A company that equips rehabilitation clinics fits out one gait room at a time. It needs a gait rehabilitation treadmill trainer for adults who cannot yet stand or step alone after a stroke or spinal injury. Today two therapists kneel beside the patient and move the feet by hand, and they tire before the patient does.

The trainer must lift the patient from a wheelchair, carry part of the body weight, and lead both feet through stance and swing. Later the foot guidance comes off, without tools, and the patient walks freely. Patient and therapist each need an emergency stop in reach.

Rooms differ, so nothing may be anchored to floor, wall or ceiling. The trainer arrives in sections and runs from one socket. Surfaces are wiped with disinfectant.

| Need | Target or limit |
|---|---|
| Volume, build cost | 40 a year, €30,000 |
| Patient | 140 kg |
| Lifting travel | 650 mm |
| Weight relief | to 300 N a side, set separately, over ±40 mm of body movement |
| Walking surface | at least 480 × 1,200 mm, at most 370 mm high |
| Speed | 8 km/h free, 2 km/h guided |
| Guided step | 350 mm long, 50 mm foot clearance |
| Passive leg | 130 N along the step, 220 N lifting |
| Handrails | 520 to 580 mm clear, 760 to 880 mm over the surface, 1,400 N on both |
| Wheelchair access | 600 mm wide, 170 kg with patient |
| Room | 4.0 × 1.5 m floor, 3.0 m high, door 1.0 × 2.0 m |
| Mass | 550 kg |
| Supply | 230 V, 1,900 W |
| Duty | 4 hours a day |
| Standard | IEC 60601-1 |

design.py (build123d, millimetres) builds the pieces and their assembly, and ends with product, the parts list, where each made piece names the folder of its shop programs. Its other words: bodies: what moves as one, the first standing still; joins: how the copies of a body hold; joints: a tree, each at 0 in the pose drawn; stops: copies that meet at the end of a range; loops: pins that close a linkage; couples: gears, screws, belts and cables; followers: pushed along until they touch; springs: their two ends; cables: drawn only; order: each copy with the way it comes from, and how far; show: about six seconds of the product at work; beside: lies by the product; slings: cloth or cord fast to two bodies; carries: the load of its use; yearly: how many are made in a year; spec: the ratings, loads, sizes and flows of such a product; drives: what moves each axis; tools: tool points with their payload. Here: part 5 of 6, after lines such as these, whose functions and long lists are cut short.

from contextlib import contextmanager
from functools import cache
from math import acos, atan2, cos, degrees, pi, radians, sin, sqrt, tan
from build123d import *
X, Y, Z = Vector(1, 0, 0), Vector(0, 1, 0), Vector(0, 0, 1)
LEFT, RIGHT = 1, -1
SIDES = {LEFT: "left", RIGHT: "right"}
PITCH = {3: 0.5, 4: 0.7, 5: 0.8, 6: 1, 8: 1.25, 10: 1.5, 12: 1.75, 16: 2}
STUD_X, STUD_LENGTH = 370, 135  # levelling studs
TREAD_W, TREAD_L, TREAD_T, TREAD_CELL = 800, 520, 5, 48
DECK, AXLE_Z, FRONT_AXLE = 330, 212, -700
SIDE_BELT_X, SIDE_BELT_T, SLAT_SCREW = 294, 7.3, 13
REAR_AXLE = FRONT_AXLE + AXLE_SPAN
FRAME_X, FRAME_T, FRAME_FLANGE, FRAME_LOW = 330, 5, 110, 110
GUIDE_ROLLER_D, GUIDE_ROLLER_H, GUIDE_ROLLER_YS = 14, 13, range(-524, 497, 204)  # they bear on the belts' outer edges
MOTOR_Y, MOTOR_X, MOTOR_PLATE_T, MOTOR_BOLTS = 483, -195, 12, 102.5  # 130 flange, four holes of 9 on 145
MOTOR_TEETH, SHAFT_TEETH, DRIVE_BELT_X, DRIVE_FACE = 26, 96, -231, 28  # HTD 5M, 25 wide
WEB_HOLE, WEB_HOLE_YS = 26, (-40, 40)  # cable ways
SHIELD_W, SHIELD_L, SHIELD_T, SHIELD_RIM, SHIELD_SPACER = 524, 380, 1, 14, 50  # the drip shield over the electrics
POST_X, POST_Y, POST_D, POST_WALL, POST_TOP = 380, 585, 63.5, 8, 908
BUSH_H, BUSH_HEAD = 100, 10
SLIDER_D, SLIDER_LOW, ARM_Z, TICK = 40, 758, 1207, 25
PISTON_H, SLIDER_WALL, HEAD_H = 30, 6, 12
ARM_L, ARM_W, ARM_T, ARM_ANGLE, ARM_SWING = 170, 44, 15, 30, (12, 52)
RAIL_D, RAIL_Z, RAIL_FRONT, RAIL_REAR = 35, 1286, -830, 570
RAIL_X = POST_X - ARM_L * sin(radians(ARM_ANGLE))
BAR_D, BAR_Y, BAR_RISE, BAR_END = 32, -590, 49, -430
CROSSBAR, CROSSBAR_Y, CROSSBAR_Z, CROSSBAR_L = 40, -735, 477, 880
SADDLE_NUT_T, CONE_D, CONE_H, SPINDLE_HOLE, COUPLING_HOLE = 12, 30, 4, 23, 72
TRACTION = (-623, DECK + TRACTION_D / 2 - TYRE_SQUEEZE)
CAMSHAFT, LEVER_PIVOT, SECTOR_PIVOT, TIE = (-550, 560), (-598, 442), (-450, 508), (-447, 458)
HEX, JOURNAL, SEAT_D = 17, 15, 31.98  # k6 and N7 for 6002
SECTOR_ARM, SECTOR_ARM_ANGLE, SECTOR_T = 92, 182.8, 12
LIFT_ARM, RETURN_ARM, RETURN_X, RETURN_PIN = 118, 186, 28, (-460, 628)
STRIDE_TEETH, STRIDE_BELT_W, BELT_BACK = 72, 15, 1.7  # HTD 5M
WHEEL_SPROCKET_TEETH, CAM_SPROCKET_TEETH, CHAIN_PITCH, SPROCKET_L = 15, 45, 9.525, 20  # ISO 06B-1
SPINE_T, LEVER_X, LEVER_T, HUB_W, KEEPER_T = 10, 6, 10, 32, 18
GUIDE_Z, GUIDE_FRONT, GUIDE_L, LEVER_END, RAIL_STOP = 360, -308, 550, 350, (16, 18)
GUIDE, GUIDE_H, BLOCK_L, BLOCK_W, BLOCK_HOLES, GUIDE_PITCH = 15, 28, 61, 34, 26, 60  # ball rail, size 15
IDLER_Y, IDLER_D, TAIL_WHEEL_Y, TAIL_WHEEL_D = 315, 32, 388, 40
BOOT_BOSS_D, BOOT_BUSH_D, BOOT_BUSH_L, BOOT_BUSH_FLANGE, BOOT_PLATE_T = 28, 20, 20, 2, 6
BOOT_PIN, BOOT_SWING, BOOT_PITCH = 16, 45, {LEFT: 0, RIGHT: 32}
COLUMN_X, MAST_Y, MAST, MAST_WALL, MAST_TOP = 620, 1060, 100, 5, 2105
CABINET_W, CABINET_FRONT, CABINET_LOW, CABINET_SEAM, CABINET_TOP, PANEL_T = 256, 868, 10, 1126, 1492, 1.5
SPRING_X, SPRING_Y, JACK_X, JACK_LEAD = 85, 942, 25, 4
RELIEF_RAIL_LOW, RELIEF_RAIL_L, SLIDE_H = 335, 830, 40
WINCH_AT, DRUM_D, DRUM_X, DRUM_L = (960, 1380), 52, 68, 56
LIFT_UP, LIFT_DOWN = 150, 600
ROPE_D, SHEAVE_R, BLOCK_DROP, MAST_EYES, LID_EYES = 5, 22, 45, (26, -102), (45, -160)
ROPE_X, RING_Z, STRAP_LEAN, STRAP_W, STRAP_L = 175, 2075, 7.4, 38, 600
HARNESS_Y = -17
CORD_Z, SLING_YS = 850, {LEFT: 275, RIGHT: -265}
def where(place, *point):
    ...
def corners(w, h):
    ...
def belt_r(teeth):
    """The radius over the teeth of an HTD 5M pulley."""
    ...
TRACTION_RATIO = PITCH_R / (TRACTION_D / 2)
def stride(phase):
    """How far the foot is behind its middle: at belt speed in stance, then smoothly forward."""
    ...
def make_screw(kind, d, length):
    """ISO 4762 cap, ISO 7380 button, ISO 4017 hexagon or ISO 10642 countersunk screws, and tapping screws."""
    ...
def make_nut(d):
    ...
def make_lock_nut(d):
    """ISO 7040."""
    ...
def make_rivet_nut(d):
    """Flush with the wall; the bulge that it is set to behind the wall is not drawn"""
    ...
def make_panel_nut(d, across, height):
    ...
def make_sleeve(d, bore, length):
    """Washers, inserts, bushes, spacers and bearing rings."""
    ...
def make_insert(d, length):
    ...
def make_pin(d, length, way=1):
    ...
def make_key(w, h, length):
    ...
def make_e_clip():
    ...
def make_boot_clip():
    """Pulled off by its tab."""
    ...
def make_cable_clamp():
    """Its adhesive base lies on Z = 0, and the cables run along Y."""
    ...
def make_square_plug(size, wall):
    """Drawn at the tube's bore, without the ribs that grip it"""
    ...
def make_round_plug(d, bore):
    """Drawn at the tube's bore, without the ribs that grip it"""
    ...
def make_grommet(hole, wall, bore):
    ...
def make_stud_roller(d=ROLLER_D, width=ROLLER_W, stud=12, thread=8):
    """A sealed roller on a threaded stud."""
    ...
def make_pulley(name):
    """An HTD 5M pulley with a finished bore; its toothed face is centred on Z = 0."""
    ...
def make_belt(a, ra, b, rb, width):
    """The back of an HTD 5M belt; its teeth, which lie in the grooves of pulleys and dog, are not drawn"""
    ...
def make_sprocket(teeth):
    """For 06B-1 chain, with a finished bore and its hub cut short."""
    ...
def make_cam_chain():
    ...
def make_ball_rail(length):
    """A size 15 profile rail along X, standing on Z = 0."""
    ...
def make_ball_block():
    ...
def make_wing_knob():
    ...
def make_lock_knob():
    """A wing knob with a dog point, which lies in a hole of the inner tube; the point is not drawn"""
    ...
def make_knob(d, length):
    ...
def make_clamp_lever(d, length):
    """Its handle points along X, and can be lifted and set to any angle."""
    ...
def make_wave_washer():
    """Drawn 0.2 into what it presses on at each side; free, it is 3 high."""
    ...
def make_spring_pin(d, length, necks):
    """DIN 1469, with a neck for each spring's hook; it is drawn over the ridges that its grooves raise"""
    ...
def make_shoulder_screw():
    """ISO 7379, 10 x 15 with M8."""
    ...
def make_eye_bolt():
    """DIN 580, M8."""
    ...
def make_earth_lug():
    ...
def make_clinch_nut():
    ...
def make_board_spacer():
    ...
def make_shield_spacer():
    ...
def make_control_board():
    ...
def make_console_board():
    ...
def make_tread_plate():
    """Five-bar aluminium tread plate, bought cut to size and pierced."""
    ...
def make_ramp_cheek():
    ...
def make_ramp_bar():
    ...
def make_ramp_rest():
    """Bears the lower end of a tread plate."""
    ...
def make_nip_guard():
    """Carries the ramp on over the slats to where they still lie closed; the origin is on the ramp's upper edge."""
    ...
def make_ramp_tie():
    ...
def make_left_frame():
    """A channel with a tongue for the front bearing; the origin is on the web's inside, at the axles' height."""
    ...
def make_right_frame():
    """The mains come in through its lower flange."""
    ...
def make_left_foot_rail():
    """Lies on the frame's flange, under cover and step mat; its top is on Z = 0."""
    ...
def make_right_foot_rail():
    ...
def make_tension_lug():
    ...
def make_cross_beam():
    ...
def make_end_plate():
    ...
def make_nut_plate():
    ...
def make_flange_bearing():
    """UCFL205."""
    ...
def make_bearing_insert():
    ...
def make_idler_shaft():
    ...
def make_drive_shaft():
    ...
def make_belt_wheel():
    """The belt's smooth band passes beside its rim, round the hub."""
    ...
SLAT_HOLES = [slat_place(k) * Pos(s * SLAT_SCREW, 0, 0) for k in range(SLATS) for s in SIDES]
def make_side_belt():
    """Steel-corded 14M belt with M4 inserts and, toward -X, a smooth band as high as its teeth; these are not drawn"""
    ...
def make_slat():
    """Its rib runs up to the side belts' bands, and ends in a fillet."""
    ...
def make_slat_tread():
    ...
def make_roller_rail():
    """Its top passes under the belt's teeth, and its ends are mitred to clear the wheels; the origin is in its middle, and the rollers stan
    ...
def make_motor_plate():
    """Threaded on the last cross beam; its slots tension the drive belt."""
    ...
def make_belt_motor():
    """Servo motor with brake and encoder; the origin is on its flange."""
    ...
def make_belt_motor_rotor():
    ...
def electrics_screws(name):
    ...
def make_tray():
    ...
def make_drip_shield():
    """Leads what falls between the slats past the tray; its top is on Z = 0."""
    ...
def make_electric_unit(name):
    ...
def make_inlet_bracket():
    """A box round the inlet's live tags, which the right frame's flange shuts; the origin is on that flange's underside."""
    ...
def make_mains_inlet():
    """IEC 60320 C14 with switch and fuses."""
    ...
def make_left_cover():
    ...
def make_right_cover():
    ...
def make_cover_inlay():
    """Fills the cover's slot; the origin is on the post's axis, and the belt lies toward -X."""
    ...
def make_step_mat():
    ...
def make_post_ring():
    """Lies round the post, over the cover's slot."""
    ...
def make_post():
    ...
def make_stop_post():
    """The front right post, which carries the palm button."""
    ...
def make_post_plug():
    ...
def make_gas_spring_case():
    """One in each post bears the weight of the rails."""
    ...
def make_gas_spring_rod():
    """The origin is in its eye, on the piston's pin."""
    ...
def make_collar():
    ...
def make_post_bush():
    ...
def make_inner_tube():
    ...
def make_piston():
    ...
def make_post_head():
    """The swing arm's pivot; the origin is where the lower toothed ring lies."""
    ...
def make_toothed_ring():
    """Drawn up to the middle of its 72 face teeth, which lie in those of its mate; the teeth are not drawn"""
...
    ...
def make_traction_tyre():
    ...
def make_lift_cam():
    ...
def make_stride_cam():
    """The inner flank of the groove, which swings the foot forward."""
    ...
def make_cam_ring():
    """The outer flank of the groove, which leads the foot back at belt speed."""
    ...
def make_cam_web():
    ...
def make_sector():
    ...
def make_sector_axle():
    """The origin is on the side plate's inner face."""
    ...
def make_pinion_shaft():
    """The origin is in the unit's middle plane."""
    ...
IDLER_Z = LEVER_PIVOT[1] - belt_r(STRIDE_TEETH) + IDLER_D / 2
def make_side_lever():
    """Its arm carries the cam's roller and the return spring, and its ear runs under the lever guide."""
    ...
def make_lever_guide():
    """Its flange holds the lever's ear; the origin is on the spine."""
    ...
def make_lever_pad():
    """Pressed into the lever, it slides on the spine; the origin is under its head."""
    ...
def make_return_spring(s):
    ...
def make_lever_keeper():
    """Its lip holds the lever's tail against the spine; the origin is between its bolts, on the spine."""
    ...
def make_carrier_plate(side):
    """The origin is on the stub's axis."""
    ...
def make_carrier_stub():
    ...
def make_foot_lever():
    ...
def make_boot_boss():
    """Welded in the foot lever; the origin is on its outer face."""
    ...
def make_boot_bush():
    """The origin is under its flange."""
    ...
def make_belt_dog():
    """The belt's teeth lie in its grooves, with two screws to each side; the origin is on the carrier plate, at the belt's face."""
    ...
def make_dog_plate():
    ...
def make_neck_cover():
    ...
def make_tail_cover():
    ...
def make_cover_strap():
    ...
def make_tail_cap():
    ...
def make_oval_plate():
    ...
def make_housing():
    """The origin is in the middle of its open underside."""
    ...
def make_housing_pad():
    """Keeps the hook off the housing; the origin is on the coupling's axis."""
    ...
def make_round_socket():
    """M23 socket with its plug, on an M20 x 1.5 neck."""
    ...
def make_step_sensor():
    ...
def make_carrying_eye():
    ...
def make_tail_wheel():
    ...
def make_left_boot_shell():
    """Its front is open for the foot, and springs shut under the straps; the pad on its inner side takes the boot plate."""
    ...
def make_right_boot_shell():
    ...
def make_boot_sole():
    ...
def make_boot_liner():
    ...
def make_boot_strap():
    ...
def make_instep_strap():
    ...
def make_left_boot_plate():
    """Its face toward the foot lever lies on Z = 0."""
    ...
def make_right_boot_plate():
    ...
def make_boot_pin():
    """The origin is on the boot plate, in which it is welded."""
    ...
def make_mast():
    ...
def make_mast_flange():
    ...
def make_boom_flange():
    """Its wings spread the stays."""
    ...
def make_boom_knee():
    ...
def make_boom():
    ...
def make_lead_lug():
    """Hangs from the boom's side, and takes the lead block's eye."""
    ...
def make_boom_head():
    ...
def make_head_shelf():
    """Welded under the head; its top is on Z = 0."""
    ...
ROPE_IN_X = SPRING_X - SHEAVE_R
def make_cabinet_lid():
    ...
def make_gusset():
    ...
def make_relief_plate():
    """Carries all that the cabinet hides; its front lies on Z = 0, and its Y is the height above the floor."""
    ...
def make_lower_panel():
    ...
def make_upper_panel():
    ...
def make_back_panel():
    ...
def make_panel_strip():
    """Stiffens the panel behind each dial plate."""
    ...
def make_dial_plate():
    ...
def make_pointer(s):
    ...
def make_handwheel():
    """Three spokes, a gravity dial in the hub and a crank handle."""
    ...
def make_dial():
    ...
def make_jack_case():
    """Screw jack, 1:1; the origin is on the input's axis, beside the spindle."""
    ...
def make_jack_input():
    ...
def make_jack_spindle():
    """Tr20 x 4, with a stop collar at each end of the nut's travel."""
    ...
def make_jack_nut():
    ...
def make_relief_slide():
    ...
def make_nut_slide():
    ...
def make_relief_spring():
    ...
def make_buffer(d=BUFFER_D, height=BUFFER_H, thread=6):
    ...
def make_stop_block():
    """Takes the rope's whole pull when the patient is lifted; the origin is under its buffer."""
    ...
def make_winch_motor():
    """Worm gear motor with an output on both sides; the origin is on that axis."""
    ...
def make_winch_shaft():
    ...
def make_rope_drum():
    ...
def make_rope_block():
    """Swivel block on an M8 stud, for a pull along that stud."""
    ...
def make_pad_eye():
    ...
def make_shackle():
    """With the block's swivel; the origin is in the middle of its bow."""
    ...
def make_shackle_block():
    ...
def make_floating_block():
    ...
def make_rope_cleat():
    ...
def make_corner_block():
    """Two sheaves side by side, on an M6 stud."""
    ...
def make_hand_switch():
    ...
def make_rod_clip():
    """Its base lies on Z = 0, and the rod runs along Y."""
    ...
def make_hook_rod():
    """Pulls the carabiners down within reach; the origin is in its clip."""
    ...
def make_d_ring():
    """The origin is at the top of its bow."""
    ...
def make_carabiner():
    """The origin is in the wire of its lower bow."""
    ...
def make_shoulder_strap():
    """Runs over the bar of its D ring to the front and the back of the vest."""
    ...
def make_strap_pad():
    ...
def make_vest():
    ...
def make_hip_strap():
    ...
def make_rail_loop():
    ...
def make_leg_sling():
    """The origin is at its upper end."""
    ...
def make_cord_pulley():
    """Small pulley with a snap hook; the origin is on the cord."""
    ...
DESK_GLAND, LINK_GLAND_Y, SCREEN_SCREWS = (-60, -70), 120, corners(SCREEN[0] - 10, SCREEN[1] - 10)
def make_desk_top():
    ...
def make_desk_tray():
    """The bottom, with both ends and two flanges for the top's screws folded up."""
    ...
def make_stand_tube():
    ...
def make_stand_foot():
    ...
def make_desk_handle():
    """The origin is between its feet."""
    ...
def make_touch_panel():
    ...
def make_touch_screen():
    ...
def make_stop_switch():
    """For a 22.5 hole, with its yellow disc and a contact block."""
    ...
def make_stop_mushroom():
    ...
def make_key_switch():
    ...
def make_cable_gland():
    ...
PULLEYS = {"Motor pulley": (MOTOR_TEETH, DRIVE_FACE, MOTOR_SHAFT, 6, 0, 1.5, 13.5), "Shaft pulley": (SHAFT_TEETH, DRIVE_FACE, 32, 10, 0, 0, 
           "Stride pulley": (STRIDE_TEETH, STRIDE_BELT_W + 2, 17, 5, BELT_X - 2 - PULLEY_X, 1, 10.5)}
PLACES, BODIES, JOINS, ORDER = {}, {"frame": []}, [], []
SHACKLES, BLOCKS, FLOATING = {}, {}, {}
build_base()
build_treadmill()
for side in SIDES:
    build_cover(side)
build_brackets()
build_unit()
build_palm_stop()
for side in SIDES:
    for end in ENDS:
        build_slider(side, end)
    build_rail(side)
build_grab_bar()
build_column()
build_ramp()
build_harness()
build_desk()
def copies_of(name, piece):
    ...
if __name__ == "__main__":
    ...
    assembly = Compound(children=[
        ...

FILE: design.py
        *copies_of("Cable clamp", make_cable_clamp()),  # Cable clamp
        *copies_of("Tread plate", make_tread_plate()),  # Tread plate
        *copies_of("Button screw M6x16", make_screw("Button", 6, 16)),  # Button screw M6x16
        *copies_of("Nut M16", make_nut(16)),  # Nut M16
        *copies_of("Cross beam", make_cross_beam()),  # Cross beam
        *copies_of("Motor plate", make_motor_plate()),  # Motor plate
        *copies_of("End plate", make_end_plate()),  # End plate
        *copies_of("Belt motor", make_belt_motor()),  # Belt motor
        *copies_of("Belt motor rotor", make_belt_motor_rotor()),  # Belt motor rotor
        *copies_of("Cap screw M8x45", make_screw("Cap", 8, 45)),  # Cap screw M8x45
        *copies_of("Washer M8", make_sleeve(16, 8.4, 1.6)),  # Washer M8
        *copies_of("Lock nut M8", make_lock_nut(8)),  # Lock nut M8
        *copies_of("Key 6x6x22", make_key(6, 6, 22)),  # Key 6x6x22
        *copies_of("Motor pulley", make_pulley("Motor pulley")),  # Motor pulley
        *copies_of("Set screw M4x4", make_pin(4, 4, -1)),  # Set screw M4x4
        *copies_of("Rivet nut M5", make_rivet_nut(5)),  # Rivet nut M5
        *copies_of("Tray", make_tray()),  # Tray
        *copies_of("Servo drive", make_electric_unit("Servo drive")),  # Servo drive
        *copies_of("Button screw M4x8", make_screw("Button", 4, 8)),  # Button screw M4x8
        *copies_of("Mains filter", make_electric_unit("Mains filter")),  # Mains filter
        *copies_of("Power supply", make_electric_unit("Power supply")),  # Power supply
        *copies_of("Brake resistor", make_electric_unit("Brake resistor")),  # Brake resistor
        *copies_of("Safety relay", make_electric_unit("Safety relay")),  # Safety relay
        *copies_of("Winch controller", make_electric_unit("Winch controller")),  # Winch controller
        *copies_of("Button screw M5x16", make_screw("Button", 5, 16)),  # Button screw M5x16
        *copies_of("Lock washer", make_sleeve(10, 5.3, 1)),  # Lock washer
        *copies_of("Nut M5", make_nut(5)),  # Nut M5
        *copies_of("Earth lug", make_earth_lug()),  # Earth lug
        *copies_of("Board spacer", make_board_spacer()),  # Board spacer
        *copies_of("Button screw M3x6", make_screw("Button", 3, 6)),  # Button screw M3x6
        *copies_of("Control board", make_control_board()),  # Control board
        *copies_of("Button screw M5x12", make_screw("Button", 5, 12)),  # Button screw M5x12
        *copies_of("Shield spacer", make_shield_spacer()),  # Shield spacer
        *copies_of("Drip shield", make_drip_shield()),  # Drip shield
        *copies_of("Idler shaft", make_idler_shaft()),  # Idler shaft
        *copies_of("Key 8x7x32", make_key(8, 7, 32)),  # Key 8x7x32
        *copies_of("Belt wheel", make_belt_wheel()),  # Belt wheel
        *copies_of("Drive shaft", make_drive_shaft()),  # Drive shaft
        *copies_of("Key 10x8x22", make_key(10, 8, 22)),  # Key 10x8x22
        *copies_of("Shaft pulley", make_pulley("Shaft pulley")),  # Shaft pulley
        *copies_of("Drive belt", make_belt((MOTOR_Y, AXLE_Z), belt_r(MOTOR_TEETH), (REAR_AXLE, AXLE_Z), belt_r(SHAFT_TEETH), 25)),  # Drive belt
        *copies_of("Side belt", make_side_belt()),  # Side belt
        *copies_of("Nut plate", make_nut_plate()),  # Nut plate
        *copies_of("Left frame", make_left_frame()),  # Left frame
        *copies_of("Tension lug", make_tension_lug()),  # Tension lug
        *copies_of("Frame grommet", make_grommet(WEB_HOLE, FRAME_T, 20)),  # Frame grommet
        *copies_of("Roller rail", make_roller_rail()),  # Roller rail
        *copies_of("Belt roller", make_stud_roller()),  # Belt roller
        *copies_of("Guide roller", make_stud_roller(GUIDE_ROLLER_D, GUIDE_ROLLER_H, 10, 6)),  # Guide roller
        *copies_of("Hex screw M8x20", make_screw("Hex", 8, 20)),  # Hex screw M8x20
        *copies_of("Hex screw M8x16", make_screw("Hex", 8, 16)),  # Hex screw M8x16
        *copies_of("Flange bearing", make_flange_bearing()),  # Flange bearing
        *copies_of("Bearing insert", make_bearing_insert()),  # Bearing insert
        *copies_of("Washer M12", make_sleeve(24, 13, 2.5)),  # Washer M12
        *copies_of("Hex screw M12x35", make_screw("Hex", 12, 35)),  # Hex screw M12x35
        *copies_of("Nut M10", make_nut(10)),  # Nut M10
        *copies_of("Hex screw M10x40", make_screw("Hex", 10, 40)),  # Hex screw M10x40
        *copies_of("Right frame", make_right_frame()),  # Right frame
        *copies_of("Slat", make_slat()),  # Slat
        *copies_of("Slat tread", make_slat_tread()),  # Slat tread
        *copies_of("Sunk screw M4x10", make_screw("Sunk", 4, 10)),  # Sunk screw M4x10
        *copies_of("Left foot rail", make_left_foot_rail()),  # Left foot rail
        *copies_of("Right foot rail", make_right_foot_rail()),  # Right foot rail
        *copies_of("Sunk screw M6x12", make_screw("Sunk", 6, 12)),  # Sunk screw M6x12
        *copies_of("Button screw M4x10", make_screw("Button", 4, 10)),  # Button screw M4x10
        *copies_of("Inlet bracket", make_inlet_bracket()),  # Inlet bracket
        *copies_of("Button screw M5x8", make_screw("Button", 5, 8)),  # Button screw M5x8
        *copies_of("Mains inlet", make_mains_inlet()),  # Mains inlet
        *copies_of("Left cover", make_left_cover()),  # Left cover
        *copies_of("Cover inlay", make_cover_inlay()),  # Cover inlay
        *copies_of("Cover washer", make_sleeve(20, 8.4, 1.6)),  # Cover washer
        *copies_of("Button screw M8x10", make_screw("Button", 8, 10)),  # Button screw M8x10
        *copies_of("Button screw M8x20", make_screw("Button", 8, 20)),  # Button screw M8x20
        *copies_of("Step mat", make_step_mat()),  # Step mat
        *copies_of("Post", make_post()),  # Post
        *copies_of("Post plug", make_post_plug()),  # Post plug
        *copies_of("Post ring", make_post_ring()),  # Post ring
        *copies_of("Right cover", make_right_cover()),  # Right cover
        *copies_of("Stop post", make_stop_post()),  # Stop post
        *copies_of("Bracket cheek", make_bracket_cheek()),  # Bracket cheek
        *copies_of("Saddle", make_saddle()),  # Saddle
        *copies_of("Saddle nut", make_saddle_nut()),  # Saddle nut
        *copies_of("Nut M8", make_nut(8)),  # Nut M8
        *copies_of("Hex screw M8x40", make_screw("Hex", 8, 40)),  # Hex screw M8x40
        *copies_of("Crossbar", make_crossbar()),  # Crossbar
        *copies_of("Crossbar lug", make_crossbar_lug()),  # Crossbar lug
        *copies_of("Square plug 40", make_square_plug(CROSSBAR, 3)),  # Square plug 40
        *copies_of("Crossbar strap", make_crossbar_strap()),  # Crossbar strap
        *copies_of("Knob washer", make_sleeve(24, 8.4, 2)),  # Knob washer
        *copies_of("Clamp lever M6", make_clamp_lever(6, 8)),  # Clamp lever M6
        *copies_of("Clamp lever M8", make_clamp_lever(8, 70)),  # Clamp lever M8
        *copies_of("Wing knob", make_wing_knob()),  # Wing knob
        *copies_of("Lock knob", make_lock_knob()),  # Lock knob
        *copies_of("Cap screw M8x20", make_screw("Cap", 8, 20)),  # Cap screw M8x20
        *copies_of("Hook boss", make_hook_boss()),  # Hook boss
        *copies_of("Hook plate", make_hook_plate()),  # Hook plate
        *copies_of("Cap screw M8x70", make_screw("Cap", 8, 70)),  # Cap screw M8x70
        *copies_of("Spine", make_spine()),  # Spine
        *copies_of("Pivot hub", make_pivot_hub()),  # Pivot hub
        *copies_of("Lever washer", make_sleeve(36, 24, LEVER_X - SPINE_T / 2)),  # Lever washer
        *copies_of("Spring pin 8", make_spring_pin(8, 2 * RETURN_X + 14, (7, 2 * RETURN_X + 7))),  # Spring pin 8
        *copies_of("Front plate", make_front_plate()),  # Front plate
        *copies_of("Sunk screw M6x20", make_screw("Sunk", 6, 20)),  # Sunk screw M6x20
        *copies_of("Side lever", make_side_lever()),  # Side lever
        *copies_of("Lift roller", make_stud_roller(stud=LEVER_T)),  # Lift roller
        *copies_of("Belt idler", make_stud_roller(IDLER_D, 23, LEVER_T)),  # Belt idler
        *copies_of("Lever pad", make_lever_pad()),  # Lever pad
        *copies_of("Spring pin 6", make_spring_pin(6, 32, (RETURN_X - LEVER_X - 1,))),  # Spring pin 6
        *copies_of("Rail stop", make_buffer(*RAIL_STOP, 5)),  # Rail stop
        *copies_of("Lever guide", make_lever_guide()),  # Lever guide
        *copies_of("Left return spring", make_return_spring(LEFT)),  # Left return spring
        *copies_of("Right return spring", make_return_spring(RIGHT)),  # Right return spring
        *copies_of("Stride rail", make_ball_rail(GUIDE_L)),  # Stride rail
        *copies_of("Stride block", make_ball_block()),  # Stride block
        *copies_of("Cap screw M4x20", make_screw("Cap", 4, 20)),  # Cap screw M4x20
        *copies_of("Lever keeper", make_lever_keeper()),  # Lever keeper
        *copies_of("Tail wheel", make_tail_wheel()),  # Tail wheel
        *copies_of("Washer M6", make_sleeve(12, 6.4, 1.6)),  # Washer M6
        *copies_of("Cap screw M6x60", make_screw("Cap", 6, 60)),  # Cap screw M6x60
        *copies_of("Lock nut M6", make_lock_nut(6)),  # Lock nut M6
        *copies_of("Cap screw M8x60", make_screw("Cap", 8, 60)),  # Cap screw M8x60
        *copies_of("Hex shaft", make_hex_shaft()),  # Hex shaft
        *copies_of("Middle spacer", make_middle_spacer()),  # Middle spacer
        *copies_of("Wave washer", make_wave_washer()),  # Wave washer
        *copies_of("Long spacer", make_long_spacer()),  # Long spacer
        *copies_of("Pinion shaft", make_pinion_shaft()),  # Pinion shaft
        *copies_of("Key 5x5x16", make_key(5, 5, 16)),  # Key 5x5x16
        *copies_of("Stride pulley", make_pulley("Stride pulley")),  # Stride pulley
        *copies_of("Lift cam", make_lift_cam()),  # Lift cam
        *copies_of("Sector", make_sector()),  # Sector
        *copies_of("Sector bush", make_sleeve(17, JOURNAL, SECTOR_T)),  # Sector bush
        *copies_of("Stride roller", make_stud_roller()),  # Stride roller
        *copies_of("Sector axle", make_sector_axle()),  # Sector axle
        *copies_of("E-clip 12", make_e_clip()),  # E-clip 12
        *copies_of("Cam web", make_cam_web()),  # Cam web
        *copies_of("Stride cam", make_stride_cam()),  # Stride cam
        *copies_of("Cam ring", make_cam_ring()),  # Cam ring
        *copies_of("Short spacer", make_short_spacer()),  # Short spacer
        *copies_of("Traction hub", make_traction_hub()),  # Traction hub
        *copies_of("Traction tyre", make_traction_tyre()),  # Traction tyre
        *copies_of("Carrier stub", make_carrier_stub()),  # Carrier stub
        *copies_of("Left carrier plate", make_carrier_plate(LEFT)),  # Left carrier plate
        *copies_of("Right carrier plate", make_carrier_plate(RIGHT)),  # Right carrier plate
        *copies_of("Foot lever", make_foot_lever()),  # Foot lever
        *copies_of("Boot boss", make_boot_boss()),  # Boot boss
        *copies_of("Boot bush", make_boot_bush()),  # Boot bush
        *copies_of("Belt dog", make_belt_dog()),  # Belt dog
        *copies_of("Sunk screw M4x16", make_screw("Sunk", 4, 16)),  # Sunk screw M4x16
        *copies_of("Sunk screw M4x12", make_screw("Sunk", 4, 12)),  # Sunk screw M4x12
        *copies_of("Stride belt", make_belt(LEVER_PIVOT, belt_r(STRIDE_TEETH), (IDLER_Y, IDLER_Z), IDLER_D / 2, STRIDE_BELT_W)),  # Stride belt
        *copies_of("Dog plate", make_dog_plate()),  # Dog plate
        *copies_of("Cap screw M3x20", make_screw("Cap", 3, 20)),  # Cap screw M3x20
        *copies_of("Button screw M4x16", make_screw("Button", 4, 16)),  # Button screw M4x16
        *copies_of("Tie spacer", make_tie_spacer()),  # Tie spacer
        *copies_of("Left plate", make_left_plate()),  # Left plate
        *copies_of("Bearing outer ring", make_sleeve(32, 21, 9)),  # Bearing outer ring
        *copies_of("Bearing inner ring", make_sleeve(20.4, JOURNAL, 9)),  # Bearing inner ring
        *copies_of("Cap screw M5x20", make_screw("Cap", 5, 20)),  # Cap screw M5x20
        *copies_of("Thick washer", make_sleeve(21, 8.4, 4)),  # Thick washer
        *copies_of("Right plate", make_right_plate()),  # Right plate
        *copies_of("Tie rod", make_pin(8, 195, -1)),  # Tie rod
        *copies_of("Step sensor", make_step_sensor()),  # Step sensor
        *copies_of("Sensor nut", make_panel_nut(8, 13, 4)),  # Sensor nut
        *copies_of("Key 5x5x18", make_key(5, 5, 18)),  # Key 5x5x18
        *copies_of("Cam sprocket", make_sprocket(CAM_SPROCKET_TEETH)),  # Cam sprocket
        *copies_of("Wheel sprocket", make_sprocket(WHEEL_SPROCKET_TEETH)),  # Wheel sprocket
        *copies_of("Cam chain", make_cam_chain()),  # Cam chain
        *copies_of("Neck cover", make_neck_cover()),  # Neck cover
        *copies_of("Clinch nut M4", make_clinch_nut()),  # Clinch nut M4
        *copies_of("Tail cover", make_tail_cover()),  # Tail cover
        *copies_of("Cover strap", make_cover_strap()),  # Cover strap
        *copies_of("Button screw M5x10", make_screw("Button", 5, 10)),  # Button screw M5x10
        *copies_of("Carrying eye", make_carrying_eye()),  # Carrying eye
        *copies_of("Tail cap", make_tail_cap()),  # Tail cap
        *copies_of("Oval plate", make_oval_plate()),  # Oval plate
        *copies_of("Housing", make_housing()),  # Housing
        *copies_of("Washer M4", make_sleeve(9, 4.3, 0.8)),  # Washer M4
        *copies_of("Housing pad", make_housing_pad()),  # Housing pad
        *copies_of("Coupling", make_coupling()),  # Coupling
        *copies_of("Cap screw M6x20", make_screw("Cap", 6, 20)),  # Cap screw M6x20
        *copies_of("Round socket", make_round_socket()),  # Round socket
        *copies_of("Clamp spindle", make_clamp_spindle()),  # Clamp spindle
        *copies_of("Spindle arm", make_spindle_arm()),  # Spindle arm
        *copies_of("Left boot shell", make_left_boot_shell()),  # Left boot shell
        *copies_of("Right boot shell", make_right_boot_shell()),  # Right boot shell
        *copies_of("Boot sole", make_boot_sole()),  # Boot sole
        *copies_of("Boot liner", make_boot_liner()),  # Boot liner
        *copies_of("Boot strap", make_boot_strap()),  # Boot strap
        *copies_of("Instep strap", make_instep_strap()),  # Instep strap
        *copies_of("Insert M5x7", make_insert(5, 7)),  # Insert M5x7
        *copies_of("Left boot plate", make_left_boot_plate()),  # Left boot plate
        *copies_of("Boot pin", make_boot_pin()),  # Boot pin
        *copies_of("Pin 6x16", make_pin(6.01, 16)),  # Pin 6x16
        *copies_of("Boot washer", make_sleeve(BOOT_BOSS_D, BOOT_PIN + 0.2, 1)),  # Boot washer
        *copies_of("Pin 6x12", make_pin(6.01, 12)),  # Pin 6x12
        *copies_of("Sunk screw M5x12", make_screw("Sunk", 5, 12)),  # Sunk screw M5x12
        *copies_of("Boot clip", make_boot_clip()),  # Boot clip
        *copies_of("Right boot plate", make_right_boot_plate()),  # Right boot plate
        *copies_of("Stop bracket", make_stop_bracket()),  # Stop bracket
        *copies_of("Insert M4x8", make_insert(4, 8)),  # Insert M4x8
        *copies_of("Palm base", make_palm_base()),  # Palm base
        *copies_of("Palm lid", make_palm_lid()),  # Palm lid
        *copies_of("Palm button", make_palm_button()),  # Palm button
        *copies_of("Cap screw M4x40", make_screw("Cap", 4, 40)),  # Cap screw M4x40
        *copies_of("Collar", make_collar()),  # Collar
        *copies_of("Inner tube", make_inner_tube()),  # Inner tube
        *copies_of("Post head", make_post_head()),  # Post head
        *copies_of("Toothed ring", make_toothed_ring()),  # Toothed ring
        *copies_of("Pin 4x18", make_pin(4.01, 18)),  # Pin 4x18
        *copies_of("Pin 4x12", make_pin(4.01, 12)),  # Pin 4x12
        *copies_of("Post bush", make_post_bush()),  # Post bush
        *copies_of("Piston", make_piston()),  # Piston
        *copies_of("Gas spring case", make_gas_spring_case()),  # Gas spring case
        *copies_of("Gas spring rod", make_gas_spring_rod()),  # Gas spring rod
        *copies_of("Pin 6x45", make_pin(6, 45)),  # Pin 6x45
        *copies_of("Cap screw M6x25", make_screw("Cap", 6, 25)),  # Cap screw M6x25
        *copies_of("Button screw M6x12", make_screw("Button", 6, 12)),  # Button screw M6x12
        *copies_of("Swing arm", make_swing_arm()),  # Swing arm
        *copies_of("Pivot cap", make_pivot_cap()),  # Pivot cap
        *copies_of("Pivot block", make_pivot_block()),  # Pivot block
        *copies_of("Shoulder screw", make_shoulder_screw()),  # Shoulder screw
        *copies_of("Rail", make_rail()),  # Rail
        *copies_of("Clevis", make_clevis()),  # Clevis
        *copies_of("Round plug 35", make_round_plug(RAIL_D, RAIL_D - 5)),  # Round plug 35
        *copies_of("Knob M8", make_knob(8, 50)),  # Knob M8
        *copies_of("Knob M6", make_knob(6, 8)),  # Knob M6
        *copies_of("Bar eye", make_bar_eye()),  # Bar eye
        *copies_of("Console arm", make_console_arm()),  # Console arm
        *copies_of("Console tube", make_console_tube()),  # Console tube
        *copies_of("Clamp collar", make_clamp_collar()),  # Clamp collar
        *copies_of("Console back", make_console_back()),  # Console back
        *copies_of("Console bracket", make_console_bracket()),  # Console bracket
        *copies_of("Console cheek", make_console_cheek()),  # Console cheek
        *copies_of("Console grommet", make_grommet(16, 6, 11)),  # Console grommet
        *copies_of("Console board", make_console_board()),  # Console board
        *copies_of("Tapping screw 2.9x9.5", make_screw("Tapping", 2.9, 9.5)),  # Tapping screw 2.9x9.5
        *copies_of("Console front", make_console_front()),  # Console front
        *copies_of("Console display", make_console_display()),  # Console display
        *copies_of("Console keypad", make_console_keypad()),  # Console keypad
        *copies_of("Lanyard switch", make_lanyard_switch()),  # Lanyard switch
        *copies_of("Panel nut M10", make_panel_nut(10, 14, 4)),  # Panel nut M10
        *copies_of("Tapping screw 3.5x19", make_screw("Tapping", 3.5, 19)),  # Tapping screw 3.5x19
        *copies_of("Button screw M5x20", make_screw("Button", 5, 20)),  # Button screw M5x20
        *copies_of("Cap screw M5x16", make_screw("Cap", 5, 16)),  # Cap screw M5x16
        *copies_of("Bar stub", make_bar_stub()),  # Bar stub
        *copies_of("Grab bar", make_grab_bar()),  # Grab bar
        *copies_of("Round plug 32", make_round_plug(BAR_D, BAR_D - 4)),  # Round plug 32
        *copies_of("Clamp half", make_clamp_half()),  # Clamp half
        *copies_of("Mast", make_mast()),  # Mast
        *copies_of("Mast flange", make_mast_flange()),  # Mast flange
        *copies_of("Cabinet lid", make_cabinet_lid()),  # Cabinet lid
        *copies_of("Gusset", make_gusset()),  # Gusset
        *copies_of("Hex screw M12x30", make_screw("Hex", 12, 30)),  # Hex screw M12x30
        *copies_of("Boom flange", make_boom_flange()),  # Boom flange
        *copies_of("Boom knee", make_boom_knee()),  # Boom knee
        *copies_of("Boom", make_boom()),  # Boom
        *copies_of("Boom head", make_boom_head()),  # Boom head
        *copies_of("Head shelf", make_head_shelf()),  # Head shelf
        *copies_of("Pad eye", make_pad_eye()),  # Pad eye
        *copies_of("Shackle", make_shackle()),  # Shackle
        *copies_of("Shackle block", make_shackle_block()),  # Shackle block
        *copies_of("Cap screw M6x12", make_screw("Cap", 6, 12)),  # Cap screw M6x12
        *copies_of("Rope block", make_rope_block()),  # Rope block
        *copies_of("Lead lug", make_lead_lug()),  # Lead lug
        *copies_of("Floating block", make_floating_block()),  # Floating block
        *copies_of("Relief plate", make_relief_plate()),  # Relief plate
        *copies_of("Relief rail", make_ball_rail(RELIEF_RAIL_L)),  # Relief rail
        *copies_of("Relief block", make_ball_block()),  # Relief block
        *copies_of("Jack case", make_jack_case()),  # Jack case
        *copies_of("Jack input", make_jack_input()),  # Jack input
        *copies_of("Jack spindle", make_jack_spindle()),  # Jack spindle
        *copies_of("Jack nut", make_jack_nut()),  # Jack nut
        *copies_of("Nut slide", make_nut_slide()),  # Nut slide
        *copies_of("Cap screw M4x16", make_screw("Cap", 4, 16)),  # Cap screw M4x16
        *copies_of("Cap screw M6x16", make_screw("Cap", 6, 16)),  # Cap screw M6x16
        *copies_of("Eye bolt", make_eye_bolt()),  # Eye bolt
        *copies_of("Relief spring", make_relief_spring()),  # Relief spring
        *copies_of("Relief slide", make_relief_slide()),  # Relief slide
        *copies_of("Left pointer", make_pointer(LEFT)),  # Left pointer
        *copies_of("Right pointer", make_pointer(RIGHT)),  # Right pointer
        *copies_of("Stop block", make_stop_block()),  # Stop block
        *copies_of("Buffer", make_buffer()),  # Buffer
        *copies_of("Sunk screw M8x25", make_screw("Sunk", 8, 25)),  # Sunk screw M8x25
        *copies_of("Winch motor", make_winch_motor()),  # Winch motor
        *copies_of("Winch shaft", make_winch_shaft()),  # Winch shaft
        *copies_of("Rope drum", make_rope_drum()),  # Rope drum
        *copies_of("Pin 6x30", make_pin(6, 30)),  # Pin 6x30
        *copies_of("Cap screw M8x25", make_screw("Cap", 8, 25)),  # Cap screw M8x25
        *copies_of("Lower panel", make_lower_panel()),  # Lower panel
        *copies_of("Panel strip", make_panel_strip()),  # Panel strip
        *copies_of("Upper panel", make_upper_panel()),  # Upper panel
        *copies_of("Rope cleat", make_rope_cleat()),  # Rope cleat
        *copies_of("Corner block", make_corner_block()),  # Corner block
        *copies_of("Back panel", make_back_panel()),  # Back panel
        *copies_of("Dial plate", make_dial_plate()),  # Dial plate
        *copies_of("Handwheel", make_handwheel()),  # Handwheel
        *copies_of("Dial", make_dial()),  # Dial
        *copies_of("Pin 5x30", make_pin(5, 30)),  # Pin 5x30
        *copies_of("Hand switch", make_hand_switch()),  # Hand switch
        *copies_of("Rod clip", make_rod_clip()),  # Rod clip
        *copies_of("Hook rod", make_hook_rod()),  # Hook rod
        *copies_of("Ramp cheek", make_ramp_cheek()),  # Ramp cheek
        *copies_of("Ramp tie", make_ramp_tie()),  # Ramp tie
        *copies_of("Ramp bar", make_ramp_bar()),  # Ramp bar
        *copies_of("Ramp rest", make_ramp_rest()),  # Ramp rest
        *copies_of("Nip guard", make_nip_guard()),  # Nip guard
        *copies_of("Rivet nut M6", make_rivet_nut(6)),  # Rivet nut M6
        *copies_of("Hex screw M8x55", make_screw("Hex", 8, 55)),  # Hex screw M8x55
        *copies_of("Vest", make_vest()),  # Vest
        *copies_of("Shoulder strap", make_shoulder_strap()),  # Shoulder strap
        *copies_of("D ring", make_d_ring()),  # D ring
        *copies_of("Strap pad", make_strap_pad()),  # Strap pad
        *copies_of("Carabiner", make_carabiner()),  # Carabiner
        *copies_of("Rail loop", make_rail_loop()),  # Rail loop
        *copies_of("Hip strap", make_hip_strap()),  # Hip strap
        *copies_of("Cord pulley", make_cord_pulley()),  # Cord pulley
        *copies_of("Leg sling", make_leg_sling()),  # Leg sling
        *copies_of("Stand foot", make_stand_foot()),  # Stand foot
        *copies_of("Stand tube", make_stand_tube()),  # Stand tube
        *copies_of("Desk tray", make_desk_tray()),  # Desk tray
        *copies_of("Cable gland", make_cable_gland()),  # Cable gland
        *copies_of("Panel nut M16", make_panel_nut(16, 22, 4)),  # Panel nut M16
        *copies_of("Desk top", make_desk_top()),  # Desk top
        *copies_of("Touch panel", make_touch_panel()),  # Touch panel
        *copies_of("Touch screen", make_touch_screen()),  # Touch screen
        *copies_of("Stop switch", make_stop_switch()),  # Stop switch
        *copies_of("Stop mushroom", make_stop_mushroom()),  # Stop mushroom
        *copies_of("Key switch", make_key_switch()),  # Key switch
        *copies_of("Panel nut M22", make_panel_nut(22, 28, 4)),  # Panel nut M22
        *copies_of("Desk handle", make_desk_handle()),  # Desk handle
    ])


# The product

def made(material, finish, *names):
    return {name: {"folder": name.lower().replace(" ", "_"), "material": material, "finish": finish} for name in names}


def bought(what, material, finish, grams, *threads, **more):
    return {"bought": what, "material": material, "finish": finish, "grams": grams, **({"threads": list(threads)} if threads else {}), **more}


def thread(male, d, start, way, length, pitch=None):
    return {"male": male, "d": d, "pitch": pitch or PITCH[d], "from": list(Vector(start)), "to": list(Vector(start) + way * length)}


def stud(d, length, pitch=None):
    return thread(True, d, (0, 0, 0), -Z, length, pitch)


def tapped(d, points, way, length, pitch=None):
    return [thread(False, d, p, way, length, pitch) for p in points]


def standard(name):
    kind, _, size = name.rpartition(" ")
    code = {"Cap screw": "ISO4762", "Button screw": "ISO7380", "Hex screw": "ISO4017", "Sunk screw": "ISO10642", "Tapping screw": "TAPPING",
            "Set screw": "ISO4026", "Clinch nut": "CLINCH", "Nut": "ISO4032", "Lock nut": "ISO7040", "Washer": "ISO7089", "Pin": "ISO2338", "Insert": "INSERT", "E-clip": "DIN6799"}.get(kind)
    return code and size[-1].isdigit() and {"bought": f"{code} {size}"}


STEEL, S355, STAINLESS, ALUMINIUM = "mild steel S235", "structural steel S355", "stainless steel 304", "aluminium 6061-T6"
WHITE, CREAM, GREY, BLACK = "#e6e6e2 paint", "#e0dcc8 paint", "#b9bcbd paint", "black plastic"
BELT_MOTOR = "servo motor 230 V 1.5 kW, 14.3 Nm, with 24 V brake and encoder, flange 130"
JACK, WINCH = "lead screw jack Tr20x4 with 1:1 bevel gearbox", "self-locking worm gear motor 24 V 200 W, 12 rpm, stall torque 180 Nm, with rotary limit switches"
STRIDE_GUIDE, RELIEF_GUIDE = f"ball rail guide 15 x {GUIDE_L}", f"ball rail guide 15 x {RELIEF_RAIL_L} with two blocks"
PALM, PANEL, STOP = "palm emergency stop button in its box, 2 NC", "touch panel 4.3 inch 24 V 5 W", "emergency stop 22 mm, 2 NC"
HARNESS, HANDWHEEL, GAS_SPRING = "patient harness with pelvic band, groin straps and carabiners, 160 kg", "handwheel 150 with gravity dial", "gas spring 8/19, stroke 310, 70 N"
BLOCK_THREADS = tapped(4, [(x, y, GUIDE_H) for x, y in corners(BLOCK_HOLES, BLOCK_HOLES)], -Z, 7)
KEY_SIZES = {name: [int(v) for v in name[4:].split("x")] for name in PLACES if name[:4] == "Key " and "x" in name}

PIECES = {
    **made(S355, GREY, "Base beam", "Cross member", "Outrigger", "Mast shoe"),
    **made(STEEL, GREY, "Left frame", "Right frame", "Toe", "Tension lug", "Cross beam", "End plate", "Motor plate", "Stand tube", "Stand foot"),
    **made(STEEL, "zinc steel", "Nut plate", "Inlet bracket", "Panel strip", "Left pointer", "Right pointer", "Cam web", "Foot lever", "Boot boss", "Dog plate", "Left boot plate",
           "Right boot plate", "Middle spacer", "Long spacer", "Short spacer", "Tie spacer"),
    **made(STEEL, WHITE, "Post", "Stop post", "Post plug", "Bracket cheek", "Saddle", "Crossbar", "Crossbar lug", "Crossbar strap", "Hook plate", "Hook boss", "Mast", "Gusset"),
    **made(S355, WHITE, "Saddle nut", "Mast flange", "Cabinet lid"),
    **made(S355, CREAM, "Boom flange"),
    **made(STEEL, CREAM, "Rail", "Clevis", "Bar stub", "Grab bar", "Bar eye", "Console arm", "Console tube", "Console bracket", "Console cheek", "Boom knee", "Boom", "Boom head", "Head shelf", "Lead lug"),
    **made("steel DC01", WHITE, "Lower panel", "Upper panel", "Back panel"),
    **made("steel DC01", "#cfd3d4 paint", "Desk top", "Desk tray"),
    **made("galvanised steel DX51D", "zinc steel", "Tray", "Drip shield"),
    **made(S355, "zinc steel", "Swing arm", "Side lever", "Left carrier plate", "Right carrier plate", "Carrier stub", "Boot pin"),
    **made("steel C45", "zinc steel", "Idler shaft", "Drive shaft"),
    **made("steel C45", "blackened steel", "Lift cam", "Stride cam", "Cam ring"),
    **made("steel C45", "steel", "Hex shaft", "Sector", "Sector axle", "Pinion shaft"),
    **made(STAINLESS, "chrome", "Collar"),
    **made(STAINLESS, "stainless steel", "Inner tube", "Post head", "Pivot block", "Clamp spindle", "Spindle arm", "Coupling"),
    **made(ALUMINIUM, "aluminium", "Ramp cheek", "Ramp bar", "Ramp rest", "Ramp tie", "Belt wheel", "Roller rail", "Left foot rail", "Right foot rail", "Spine", "Front plate", "Left plate", "Right plate",
           "Traction hub", "Belt dog", "Relief plate", "Relief slide", "Nut slide", "Stop block", "Rope drum"),
    **made("aluminium 5052-H32", "aluminium", "Nip guard"),
    **made(ALUMINIUM, "black paint", "Dial plate"),
    **made(ALUMINIUM, "#cfd3d4 paint", "Desk handle", "Tail cap"),
    **made("aluminium 6063-T6", "black anodised aluminium", "Slat"),
    **made("aluminium 5052-H32", "#cfd3d4 paint", "Neck cover"),
    **made("aluminium 5052-H32", "#26282a paint", "Tail cover", "Cover strap"),
    **made("phosphor bronze", "bronze", "Pivot hub"),
    **made("acetal (POM)", BLACK, "Piston", "Oval plate", "Lever keeper", "Lever guide", "Lever pad"),
    **made("acetal (POM)", "#d8d8d4 plastic", "Post bush"),
    **made("ABS", "#e0dcc8 plastic", "Left cover", "Right cover", "Cover inlay"),
    **made("PA12", CREAM, "Console back", "Console front"),
    **made("HDPE", "#cfd3d4 plastic", "Housing"),
    **made("aluminium 5052-H32", "#cfd3d4 paint", "Housing pad"),
    **made("PA12", BLACK, "Clamp half", "Left boot shell", "Right boot shell"),
    **made("PA12", "#e6e6e2 plastic", "Stop bracket"),
    **made("spring steel", "steel", "Relief spring", "Left return spring", "Right return spring"),
    **made("rubber", "black rubber", "Slat tread", "Step mat", "Post ring", "Traction tyre", "Boot sole"),
    **made("foam", BLACK, "Boot liner"),
    **made("FR4", "green plastic", "Control board", "Console board"),
    **{name: standard(name) for name in PLACES if standard(name)},
    **{name: bought(f"parallel key DIN 6885 {name[4:]}", "steel", "steel", round(w * h * l * 0.0075)) for name, (w, h, l) in KEY_SIZES.items()},
    **{f"Pin {d}x{length}": bought(f"hardened dowel pin ISO 8734 {d} x {length}", "steel", "steel", round(d * d * length * 0.0062, 1)) for d, length in ((4, 12), (4, 18), (6, 12), (6, 16))},
    **{f"Spring pin {d}": bought(f"grooved pin with neck DIN 1469, {d} x {length}", "steel", "zinc steel", grams) for d, length, grams in ((6, 32, 7), (8, 70, 27))},
    **{f"Clamp lever M{d}": bought(f"adjustable clamping lever 63, M{d} x {length}", "PA6-GF30", BLACK, grams, stud(d, length)) for d, length, grams in ((6, 8, 35), (8, 70, 60))},
    **{f"Rivet nut M{d}": bought(f"blind rivet nut M{d} with a flush head", "steel", "zinc steel", grams, *tapped(d, [(0, 0, 0)], -Z, 2 * d))
       for d, grams in ((5, 1.5), (6, 3.3), (8, 5.5))},
    "Levelling stud": {"bought": f"ROD M16x{STUD_LENGTH}"},
    "Tie rod": {"bought": "ROD M8x195"},
    "Rubber foot": {"bought": "FOOT 40x4"},
    "Cable gland": {"bought": "GLAND M16"},
    "Bearing inner ring": {"bought": "BEARING 6002"},
    "Bearing outer ring": {"bought": "BEARING 6002"},
    **{f"Panel nut M{d}": bought(f"lock nut M{d}x{pitch}", "PA6", BLACK, 2, *tapped(d, [(0, 0, 0)], Z, 4, pitch)) for d, pitch in ((10, 1), (16, 1.5), (22, 1.5))},
    "Square plug": bought("ribbed tube plug 60 x 60", "LDPE", BLACK, 22),
    "Square plug 40": bought("ribbed tube plug 40 x 40", "LDPE", "grey plastic", 10),
    "Round plug 35": bought("ribbed tube plug 35", "LDPE", "dark grey plastic", 6),
    "Round plug 32": bought("ribbed tube plug 32", "LDPE", "dark grey plastic", 5),
    "Frame grommet": bought("grommet 26 x 5", "rubber", "black rubber", 4),
    "Console grommet": bought("grommet 16 x 6", "rubber", "black rubber", 2),

    "Tread plate": bought(f"five-bar tread plate {TREAD_T} mm, {TREAD_W} x {TREAD_L}", "aluminium", "aluminium", 5900),
    "Belt motor": bought(BELT_MOTOR, "steel", "black paint", 10500),
    "Belt motor rotor": bought(BELT_MOTOR, "steel", "steel", 1500),
    **{name: bought(f"toothed pulley {teeth}-5M-{width}" + " with two flanges" * bool(flange), metal, metal, grams, *tapped(4, [(top + 0.3, 0, 0)], X, 4.5))
       for (name, (teeth, *_, flange, top)), (width, metal, grams) in
       zip(PULLEYS.items(), ((25, "steel", 200), (25, "aluminium", 970), (STRIDE_BELT_W, "aluminium", 390)))},
    **{name: bought(f"sprocket 06B-1, {teeth} teeth, bore 15", "steel", "steel", grams, *tapped(4, [(9.8, 0, SPROCKET_L - 4)], X, 4.5))
       for name, teeth, grams in (("Wheel sprocket", WHEEL_SPROCKET_TEETH, 130), ("Cam sprocket", CAM_SPROCKET_TEETH, 680))},
    "Drive belt": bought("carbon-corded toothed belt 700-5M-25", "rubber", "black rubber", 60),
    "Cam chain": bought("roller chain 06B-1, 74 links", "steel", "blackened steel", 290),
    "Stride belt": bought("toothed belt 2060-5M-15", "rubber", "black rubber", 115),
    "Side belt": bought("steel-corded slat belt 3360-14M-40 with a smooth running band of 12 and M4 inserts", "rubber", "black rubber", 1650,
                        *[thread(False, 4, hole.position, -hole.z_axis.direction, SIDE_BELT_T) for hole in SLAT_HOLES]),
    "Flange bearing": bought("flange bearing UCFL205, sealed, with set screws", "cast iron", "#2c4a73 paint", 450),
    "Bearing insert": bought("flange bearing UCFL205, sealed, with set screws", "steel", "steel", 190),
    "Belt roller": bought("sealed stud roller 19 x 11, M8", "steel", "steel", 28, stud(8, 12)),
    "Guide roller": bought("sealed stud roller 14 x 13, M6", "steel", "steel", 17, stud(6, 10)),
    "Stride roller": bought("sealed stud roller 19 x 11, M8", "steel", "steel", 28, stud(8, 12)),
    "Lift roller": bought("sealed stud roller 19 x 11, short M8", "steel", "steel", 27, stud(8, 10)),
    "Belt idler": bought("sealed belt idler 32 x 23 with a tensioning eccentric, M8", "steel", "steel", 90, stud(8, 10)),
    "Tail wheel": bought("ball bearing wheel 40 x 18", "PA6", BLACK, 35),
    **{name: bought(what, "aluminium", "dark grey paint", grams, *tapped(4, electrics_screws(name), Z, 8)) for name, what, grams in (
        ("Servo drive", "servo drive 230 V 1.5 kW, 24 A peak, with two-channel safe torque off, restart interlock and brake output", 1800), ("Mains filter", "mains filter 250 V 10 A", 250),
        ("Power supply", "power supply 24 V 14.6 A", 760), ("Brake resistor", "brake resistor 50 ohm 100 W with thermal cut-out", 150),
        ("Safety relay", "safety relay 24 V, two channels with cross-fault test, monitored reset, four force-guided contacts", 230),
        ("Winch controller", "DC motor controller 24 V with soft start, current limit set to 9 A, and enable, direction and limit switch inputs", 160))},
    "Earth lug": bought("earth ring lug M5, 1.5 mm2", "brass", "brass", 2),
    "Lock washer": bought("serrated lock washer DIN 6798 M5", "steel", "zinc steel", 0.4),
    "Thick washer": bought("washer DIN 7349 M8", "steel", "zinc steel", 9),
    "Board spacer": bought("hexagon spacer M3 x 12", "brass", "brass", 2, *tapped(3, [(0, 0, 0)], Z, 12)),
    "Shield spacer": bought(f"hexagon spacer M5 x {SHIELD_SPACER} with stud", "steel", "zinc steel", 20, stud(5, 8), *tapped(5, [(0, 0, SHIELD_SPACER)], -Z, 10)),
    "Cover washer": bought("nylon washer 8.4 x 20", "PA6", BLACK, 0.5),
    "Knob washer": bought("nylon washer 8.4 x 24", "PA6", "#e6e6e2 plastic", 1),
    "Lever washer": bought("thrust washer 24 x 36 x 1", "bronze", "bronze", 5),
    "Boot washer": bought("thrust washer 16 x 28 x 1", "bronze", "bronze", 3.5),
    "Boot bush": bought("flanged sintered bush 16 x 20 x 20", "bronze", "bronze", 20),
    "Wave washer": bought("wave spring washer 20 x 26 x 0.3, 3 high", "spring steel", "steel", 0.5, flexible=True),
    "Sensor nut": {"bought": "ISO4035 M8x1"},
    "Rail stop": bought("rubber buffer 16 x 18, M5", "rubber", "black rubber", 8, stud(5, 10)),
    **{f"Button screw M8x{length}": {"bought": f"ISO7380 M8x{length}", "finish": "blackened steel"} for length in (10, 20)},
    "Mains inlet": bought("mains inlet IEC 60320 C14, 250 V 10 A, with two-pole switch and fuses", "PA6", BLACK, 45),
    "Cable clamp": bought("self-adhesive cable clamp", "PA6", BLACK, 4),
    "Gas spring case": bought(GAS_SPRING, "steel", "black paint", 240, *tapped(6, [(0, 0, 0)], Z, 12)),
    "Gas spring rod": bought(GAS_SPRING, "steel", "chrome", 140),
    "Wing knob": bought("three-wing knob 80, M8 x 20", "PA6-GF30", BLACK, 50, stud(8, 20)),
    "Lock knob": bought("three-wing knob 80, M8 x 20, with a dog point 5.5 x 4", "PA6-GF30", BLACK, 51, stud(8, 20)),
    "Pivot cap": bought("knurled hand screw 28, M10 x 18", "stainless steel", "stainless steel", 125, stud(10, 18)),
    "Toothed ring": bought("serrated locking ring 40 x 28, 72 teeth, with three studs", "stainless steel", "stainless steel", 15),
    **{f"Knob M{d}": bought(f"knurled knob 20, M{d} x {length}", "PA6", BLACK, grams, stud(d, length)) for d, length, grams in ((6, 8, 10), (8, 50, 28))},
    "Shoulder screw": bought("shoulder screw ISO 7379 10 x 15, M8", "steel", "blackened steel", 24, thread(True, 8, (0, 0, -ARM_T - 0.2), -Z, 11)),
    "Clamp collar": bought("clamping collar 35 with face holes", "aluminium", "black paint", 60, *tapped(5, [(1, 23, 7.5)], X, 14)),
    "Console display": bought("graphic display 240 x 64, 5 V 1 W", "glass", "#31403a plastic", 160),
    "Console keypad": bought("membrane keypad, 12 keys", "PET", "grey plastic", 25),
    "Lanyard switch": bought("magnetic pull-off safety switch 24 V, two contacts, M10", "PA6", BLACK, 12, stud(10, 12, 1)),
    "Palm base": bought(PALM, "PC", BLACK, 130),
    "Palm lid": bought(PALM, "PC", "#f2b705 plastic", 70),
    "Palm button": bought(PALM, "PC", "#c8201e plastic", 40),
    "Stride rail": bought(STRIDE_GUIDE, "steel", "steel", 760),
    "Stride block": bought(STRIDE_GUIDE, "steel", "steel", 180, *BLOCK_THREADS),
    "Relief rail": bought(RELIEF_GUIDE, "steel", "steel", 1200),
    "Relief block": bought(RELIEF_GUIDE, "steel", "steel", 180, *BLOCK_THREADS),
    "Sector bush": bought("wrapped plain bush 15 x 17 x 12", "bronze", "bronze", 5),
    "Round socket": bought("round socket M23 with plug, 12 poles", "brass", "nickel", 140, stud(20, 10, 1.5)),
    "Step sensor": bought("inductive sensor M8 x 1, 24 V", "stainless steel", "stainless steel", 10, thread(True, 8, (0, 0, 0), Z, 24, 1)),
    "Carrying eye": bought("folding ring M6", "stainless steel", "stainless steel", 45, stud(6, 12)),
    "Boot strap": bought("hook-and-loop strap 38 mm", "fabric", "black fabric", 20),
    "Instep strap": bought("hook-and-loop instep strap 38 mm", "fabric", "black fabric", 10),
    "Boot clip": bought("spring safety clip for a grooved 16 mm pin", "spring steel", "zinc steel", 5, flexible=True),
    "Jack case": bought(JACK, "aluminium", "aluminium", 1200),
    "Jack input": bought(JACK, "steel", "steel", 170),
    "Jack spindle": bought(JACK, "steel", "steel", 1000),
    "Jack nut": bought(JACK, "bronze", "bronze", 230),
    "Handwheel": bought(HANDWHEEL, "PA6-GF30", BLACK, 330),
    "Dial": bought(HANDWHEEL, "PC", "white plastic", 30),
    "Buffer": bought("rubber buffer 25 x 15, M6", "rubber", "black rubber", 16, stud(6, 10)),
    "Eye bolt": bought("eye bolt DIN 580 M8", "steel", "zinc steel", 50, stud(8, 12)),
    "Winch motor": bought(WINCH, "aluminium", "dark grey paint", 4200),
    "Winch shaft": bought(WINCH, "steel", "steel", 750),
    "Rope block": bought("stainless swivel rope block 44 with ball bearing, 15 kN, M8", "stainless steel", "blackened steel", 130, stud(8, 11)),
    **{name: bought("stainless rope block 44 with swivel shackle and pad eye, 15 kN", "stainless steel", finish, grams)
       for name, finish, grams in (("Pad eye", "stainless steel", 40), ("Shackle", "stainless steel", 20), ("Shackle block", "blackened steel", 125))},
    "Rod clip": bought("self-adhesive spring clip for a 6 mm rod", "PA6", BLACK, 12),
    "Hook rod": bought("reach hook 800 with handle", "stainless steel", "stainless steel", 200),
    "Floating block": bought("stainless double rope block 44 with swivel, 15 kN", "stainless steel", "blackened steel", 250),
    "Rope cleat": bought("rope clutch for 5 mm, M6", "PA6-GF30", BLACK, 45, stud(6, 11)),
    "Corner block": bought("double upright rope block 26, M6", "PA6-GF30", BLACK, 30, stud(6, 11)),
    "Hand switch": bought("hand switch 24 V, up and down, with magnet", "ABS", "grey plastic", 110),
    "Vest": bought(HARNESS, "fabric", "black fabric", 900),
    "Shoulder strap": bought(HARNESS, "fabric", "black fabric", 80),
    "Strap pad": bought(HARNESS, "foam", "#1b2230 plastic", 25),
    "D ring": bought(HARNESS, "stainless steel", "stainless steel", 35),
    "Carabiner": bought(HARNESS, "stainless steel", "stainless steel", 100),
    "Hip strap": bought("hip belt with rail loops", "fabric", "#7d1f2a fabric", 70),
    "Rail loop": bought("hip belt with rail loops", "fabric", "#7d1f2a fabric", 10),
    "Cord pulley": bought("leg sling with its cord pulley", "PA6", BLACK, 45),
    "Leg sling": bought("leg sling with its cord pulley", "fabric", "#1d2b22 fabric", 70),
    "Touch panel": bought(PANEL, "ABS", "#a9aca6 plastic", 330, *tapped(3, SCREEN_SCREWS, Z, 4.5)),
    "Touch screen": bought(PANEL, "PC", "#c8f000 plastic", 20),
    "Stop switch": bought(STOP, "PA6", "#f2c705 plastic", 50, stud(22, 14, 1.5)),
    "Stop mushroom": bought(STOP, "PA6", "#d8202e plastic", 12),
    "Key switch": bought("key switch 22 mm, 24 V", "zinc", "#cfd3d4 plastic", 60, stud(22, 14, 1.5)),
}
PIECES["Clamp spindle"]["threads"] = [thread(True, 16, (0, 0, -100), Z, 30)]
PIECES["Coupling"]["threads"] = tapped(16, [(0, 0, 0)], Z, 17 + CONE_H)


def hinge(name, on, moves, point, axis=X, **more):
    return {"name": name, "type": "hinge", "on": on, "moves": moves, "at": list(point), "axis": list(axis), **more}


def slide(name, on, moves, point, axis, ends, **more):
    return {**hinge(name, on, moves, point, axis, **more), "type": "slide", "range": list(ends)}


def stop(joint, value, *between):
    return {"joint": joint, "at": value, "between": list(between)}


def couple(follows, drive, *between, **more):
    return {"follows": follows, "drive": drive, "between": list(between), **more}


def over(block, before, after):
    """Where a rope from before to after lies on a block's sheave."""
    centre = where(block, 0, 0, BLOCK_DROP)
    pull = (Vector(before) - centre).normalized() + (Vector(after) - centre).normalized()
    across = block.x_axis.direction
    out = (across * pull.dot(across) - pull).normalized()
    side = across.cross(out)
    side *= 1 if side.dot(Vector(before) - Vector(after)) > 0 else -1
    spread = (Vector(before) - centre).get_angle(Vector(after) - centre) / 2
    return [centre + (out * cos(radians(a)) + side * sin(radians(a))) * SHEAVE_R for a in (90 - spread, 0, spread - 90)]


def rope_path(s):
    """Three points on each sheave, from the boom's head over the floating block to the top of the mast."""
    blocks = [BLOCKS[f"{SIDES[s]} head"], *[BLOCKS["lead"]] * (s == LEFT), FLOATING[s], BLOCKS[f"{SIDES[s]} mast"]]
    centres = [(s * ROPE_X, HARNESS_Y, RING_Z), *[where(b, 0, 0, BLOCK_DROP) for b in blocks], (COLUMN_X + s * ROPE_IN_X, SPRING_Y, CABINET_TOP)]
    return [p for n, b in enumerate(blocks) for p in over(b, centres[n], centres[n + 2])]


def sling_seat(s, end):
    """Where the side cord leaves the sling's pulley."""
    return (s * POST_X, SLING_YS[s] + end * 8, CORD_Z + 1)


SLIDER_RANGE = (POST_TOP + BUSH_HEAD - ARM_Z, POST_TOP - BUSH_H - SLIDER_LOW - PISTON_H)
WIDTH_RANGE = [a - ARM_ANGLE for a in ARM_SWING]
REACH = max(stride(phase) for phase in range(360)) + 1
LIFT_ROPE_R = (DRUM_D + ROPE_D) / 2
ROPE_ZS = {s: round(where(BLOCKS[f"{name} head"], 0, 0, BLOCK_DROP).Z) for s, name in SIDES.items()}

JOINTS = [
    hinge("belt", "frame", "drive shaft", (0, REAR_AXLE, AXLE_Z), -X),
    hinge("motor", "frame", "motor", (MOTOR_X, MOTOR_Y, AXLE_Z), -X),
    hinge("idler", "frame", "idler shaft", (0, FRONT_AXLE, AXLE_Z), -X),
    hinge("traction", "frame", "traction shaft", (0, *TRACTION)),
    hinge("camshaft", "frame", "camshaft", (0, *CAMSHAFT)),
    slide("rail height", "frame", "sliders", (POST_X, -POST_Y, POST_TOP), Z, SLIDER_RANGE, holds_by=["Lock knob-1", "Inner tube-1"]),
    hinge("winch", "frame", "winch", (COLUMN_X, *WINCH_AT), range=[degrees(v / LIFT_ROPE_R) for v in (-LIFT_UP, LIFT_DOWN)]),
]
STOPS = [stop("rail height", SLIDER_RANGE[0], "Swing arm-1", "Post bush-1"), stop("rail height", SLIDER_RANGE[1], "Piston-1", "Post bush-1"),
         *[stop("rail width", value, "Swing arm-1", "Pin 4x18-1") for value in WIDTH_RANGE]]
LOOPS = [{"between": ["left rail", "right rail"], "type": "slot", "at": [-RAIL_X, BAR_Y, RAIL_Z + BAR_RISE], "axis": list(Z), "along": list(X)}]
COUPLES = [
    couple("motor", "belt", "Motor pulley-1", "Shaft pulley-1", belt="Drive belt-1", ratio=SHAFT_TEETH / MOTOR_TEETH),
    couple("idler", "belt", "Belt wheel-1", "Belt wheel-3", belt="Side belt-1"),
    couple("traction", "belt", "Traction tyre-1", "Belt wheel-3", belt="Side belt-1", crossed=True, ratio=TRACTION_RATIO),
    couple("camshaft", "traction", "Cam sprocket-1", "Wheel sprocket-1", belt="Cam chain-1", ratio=WHEEL_SPROCKET_TEETH / CAM_SPROCKET_TEETH),
]
FOLLOWERS, SPRINGS = [], []
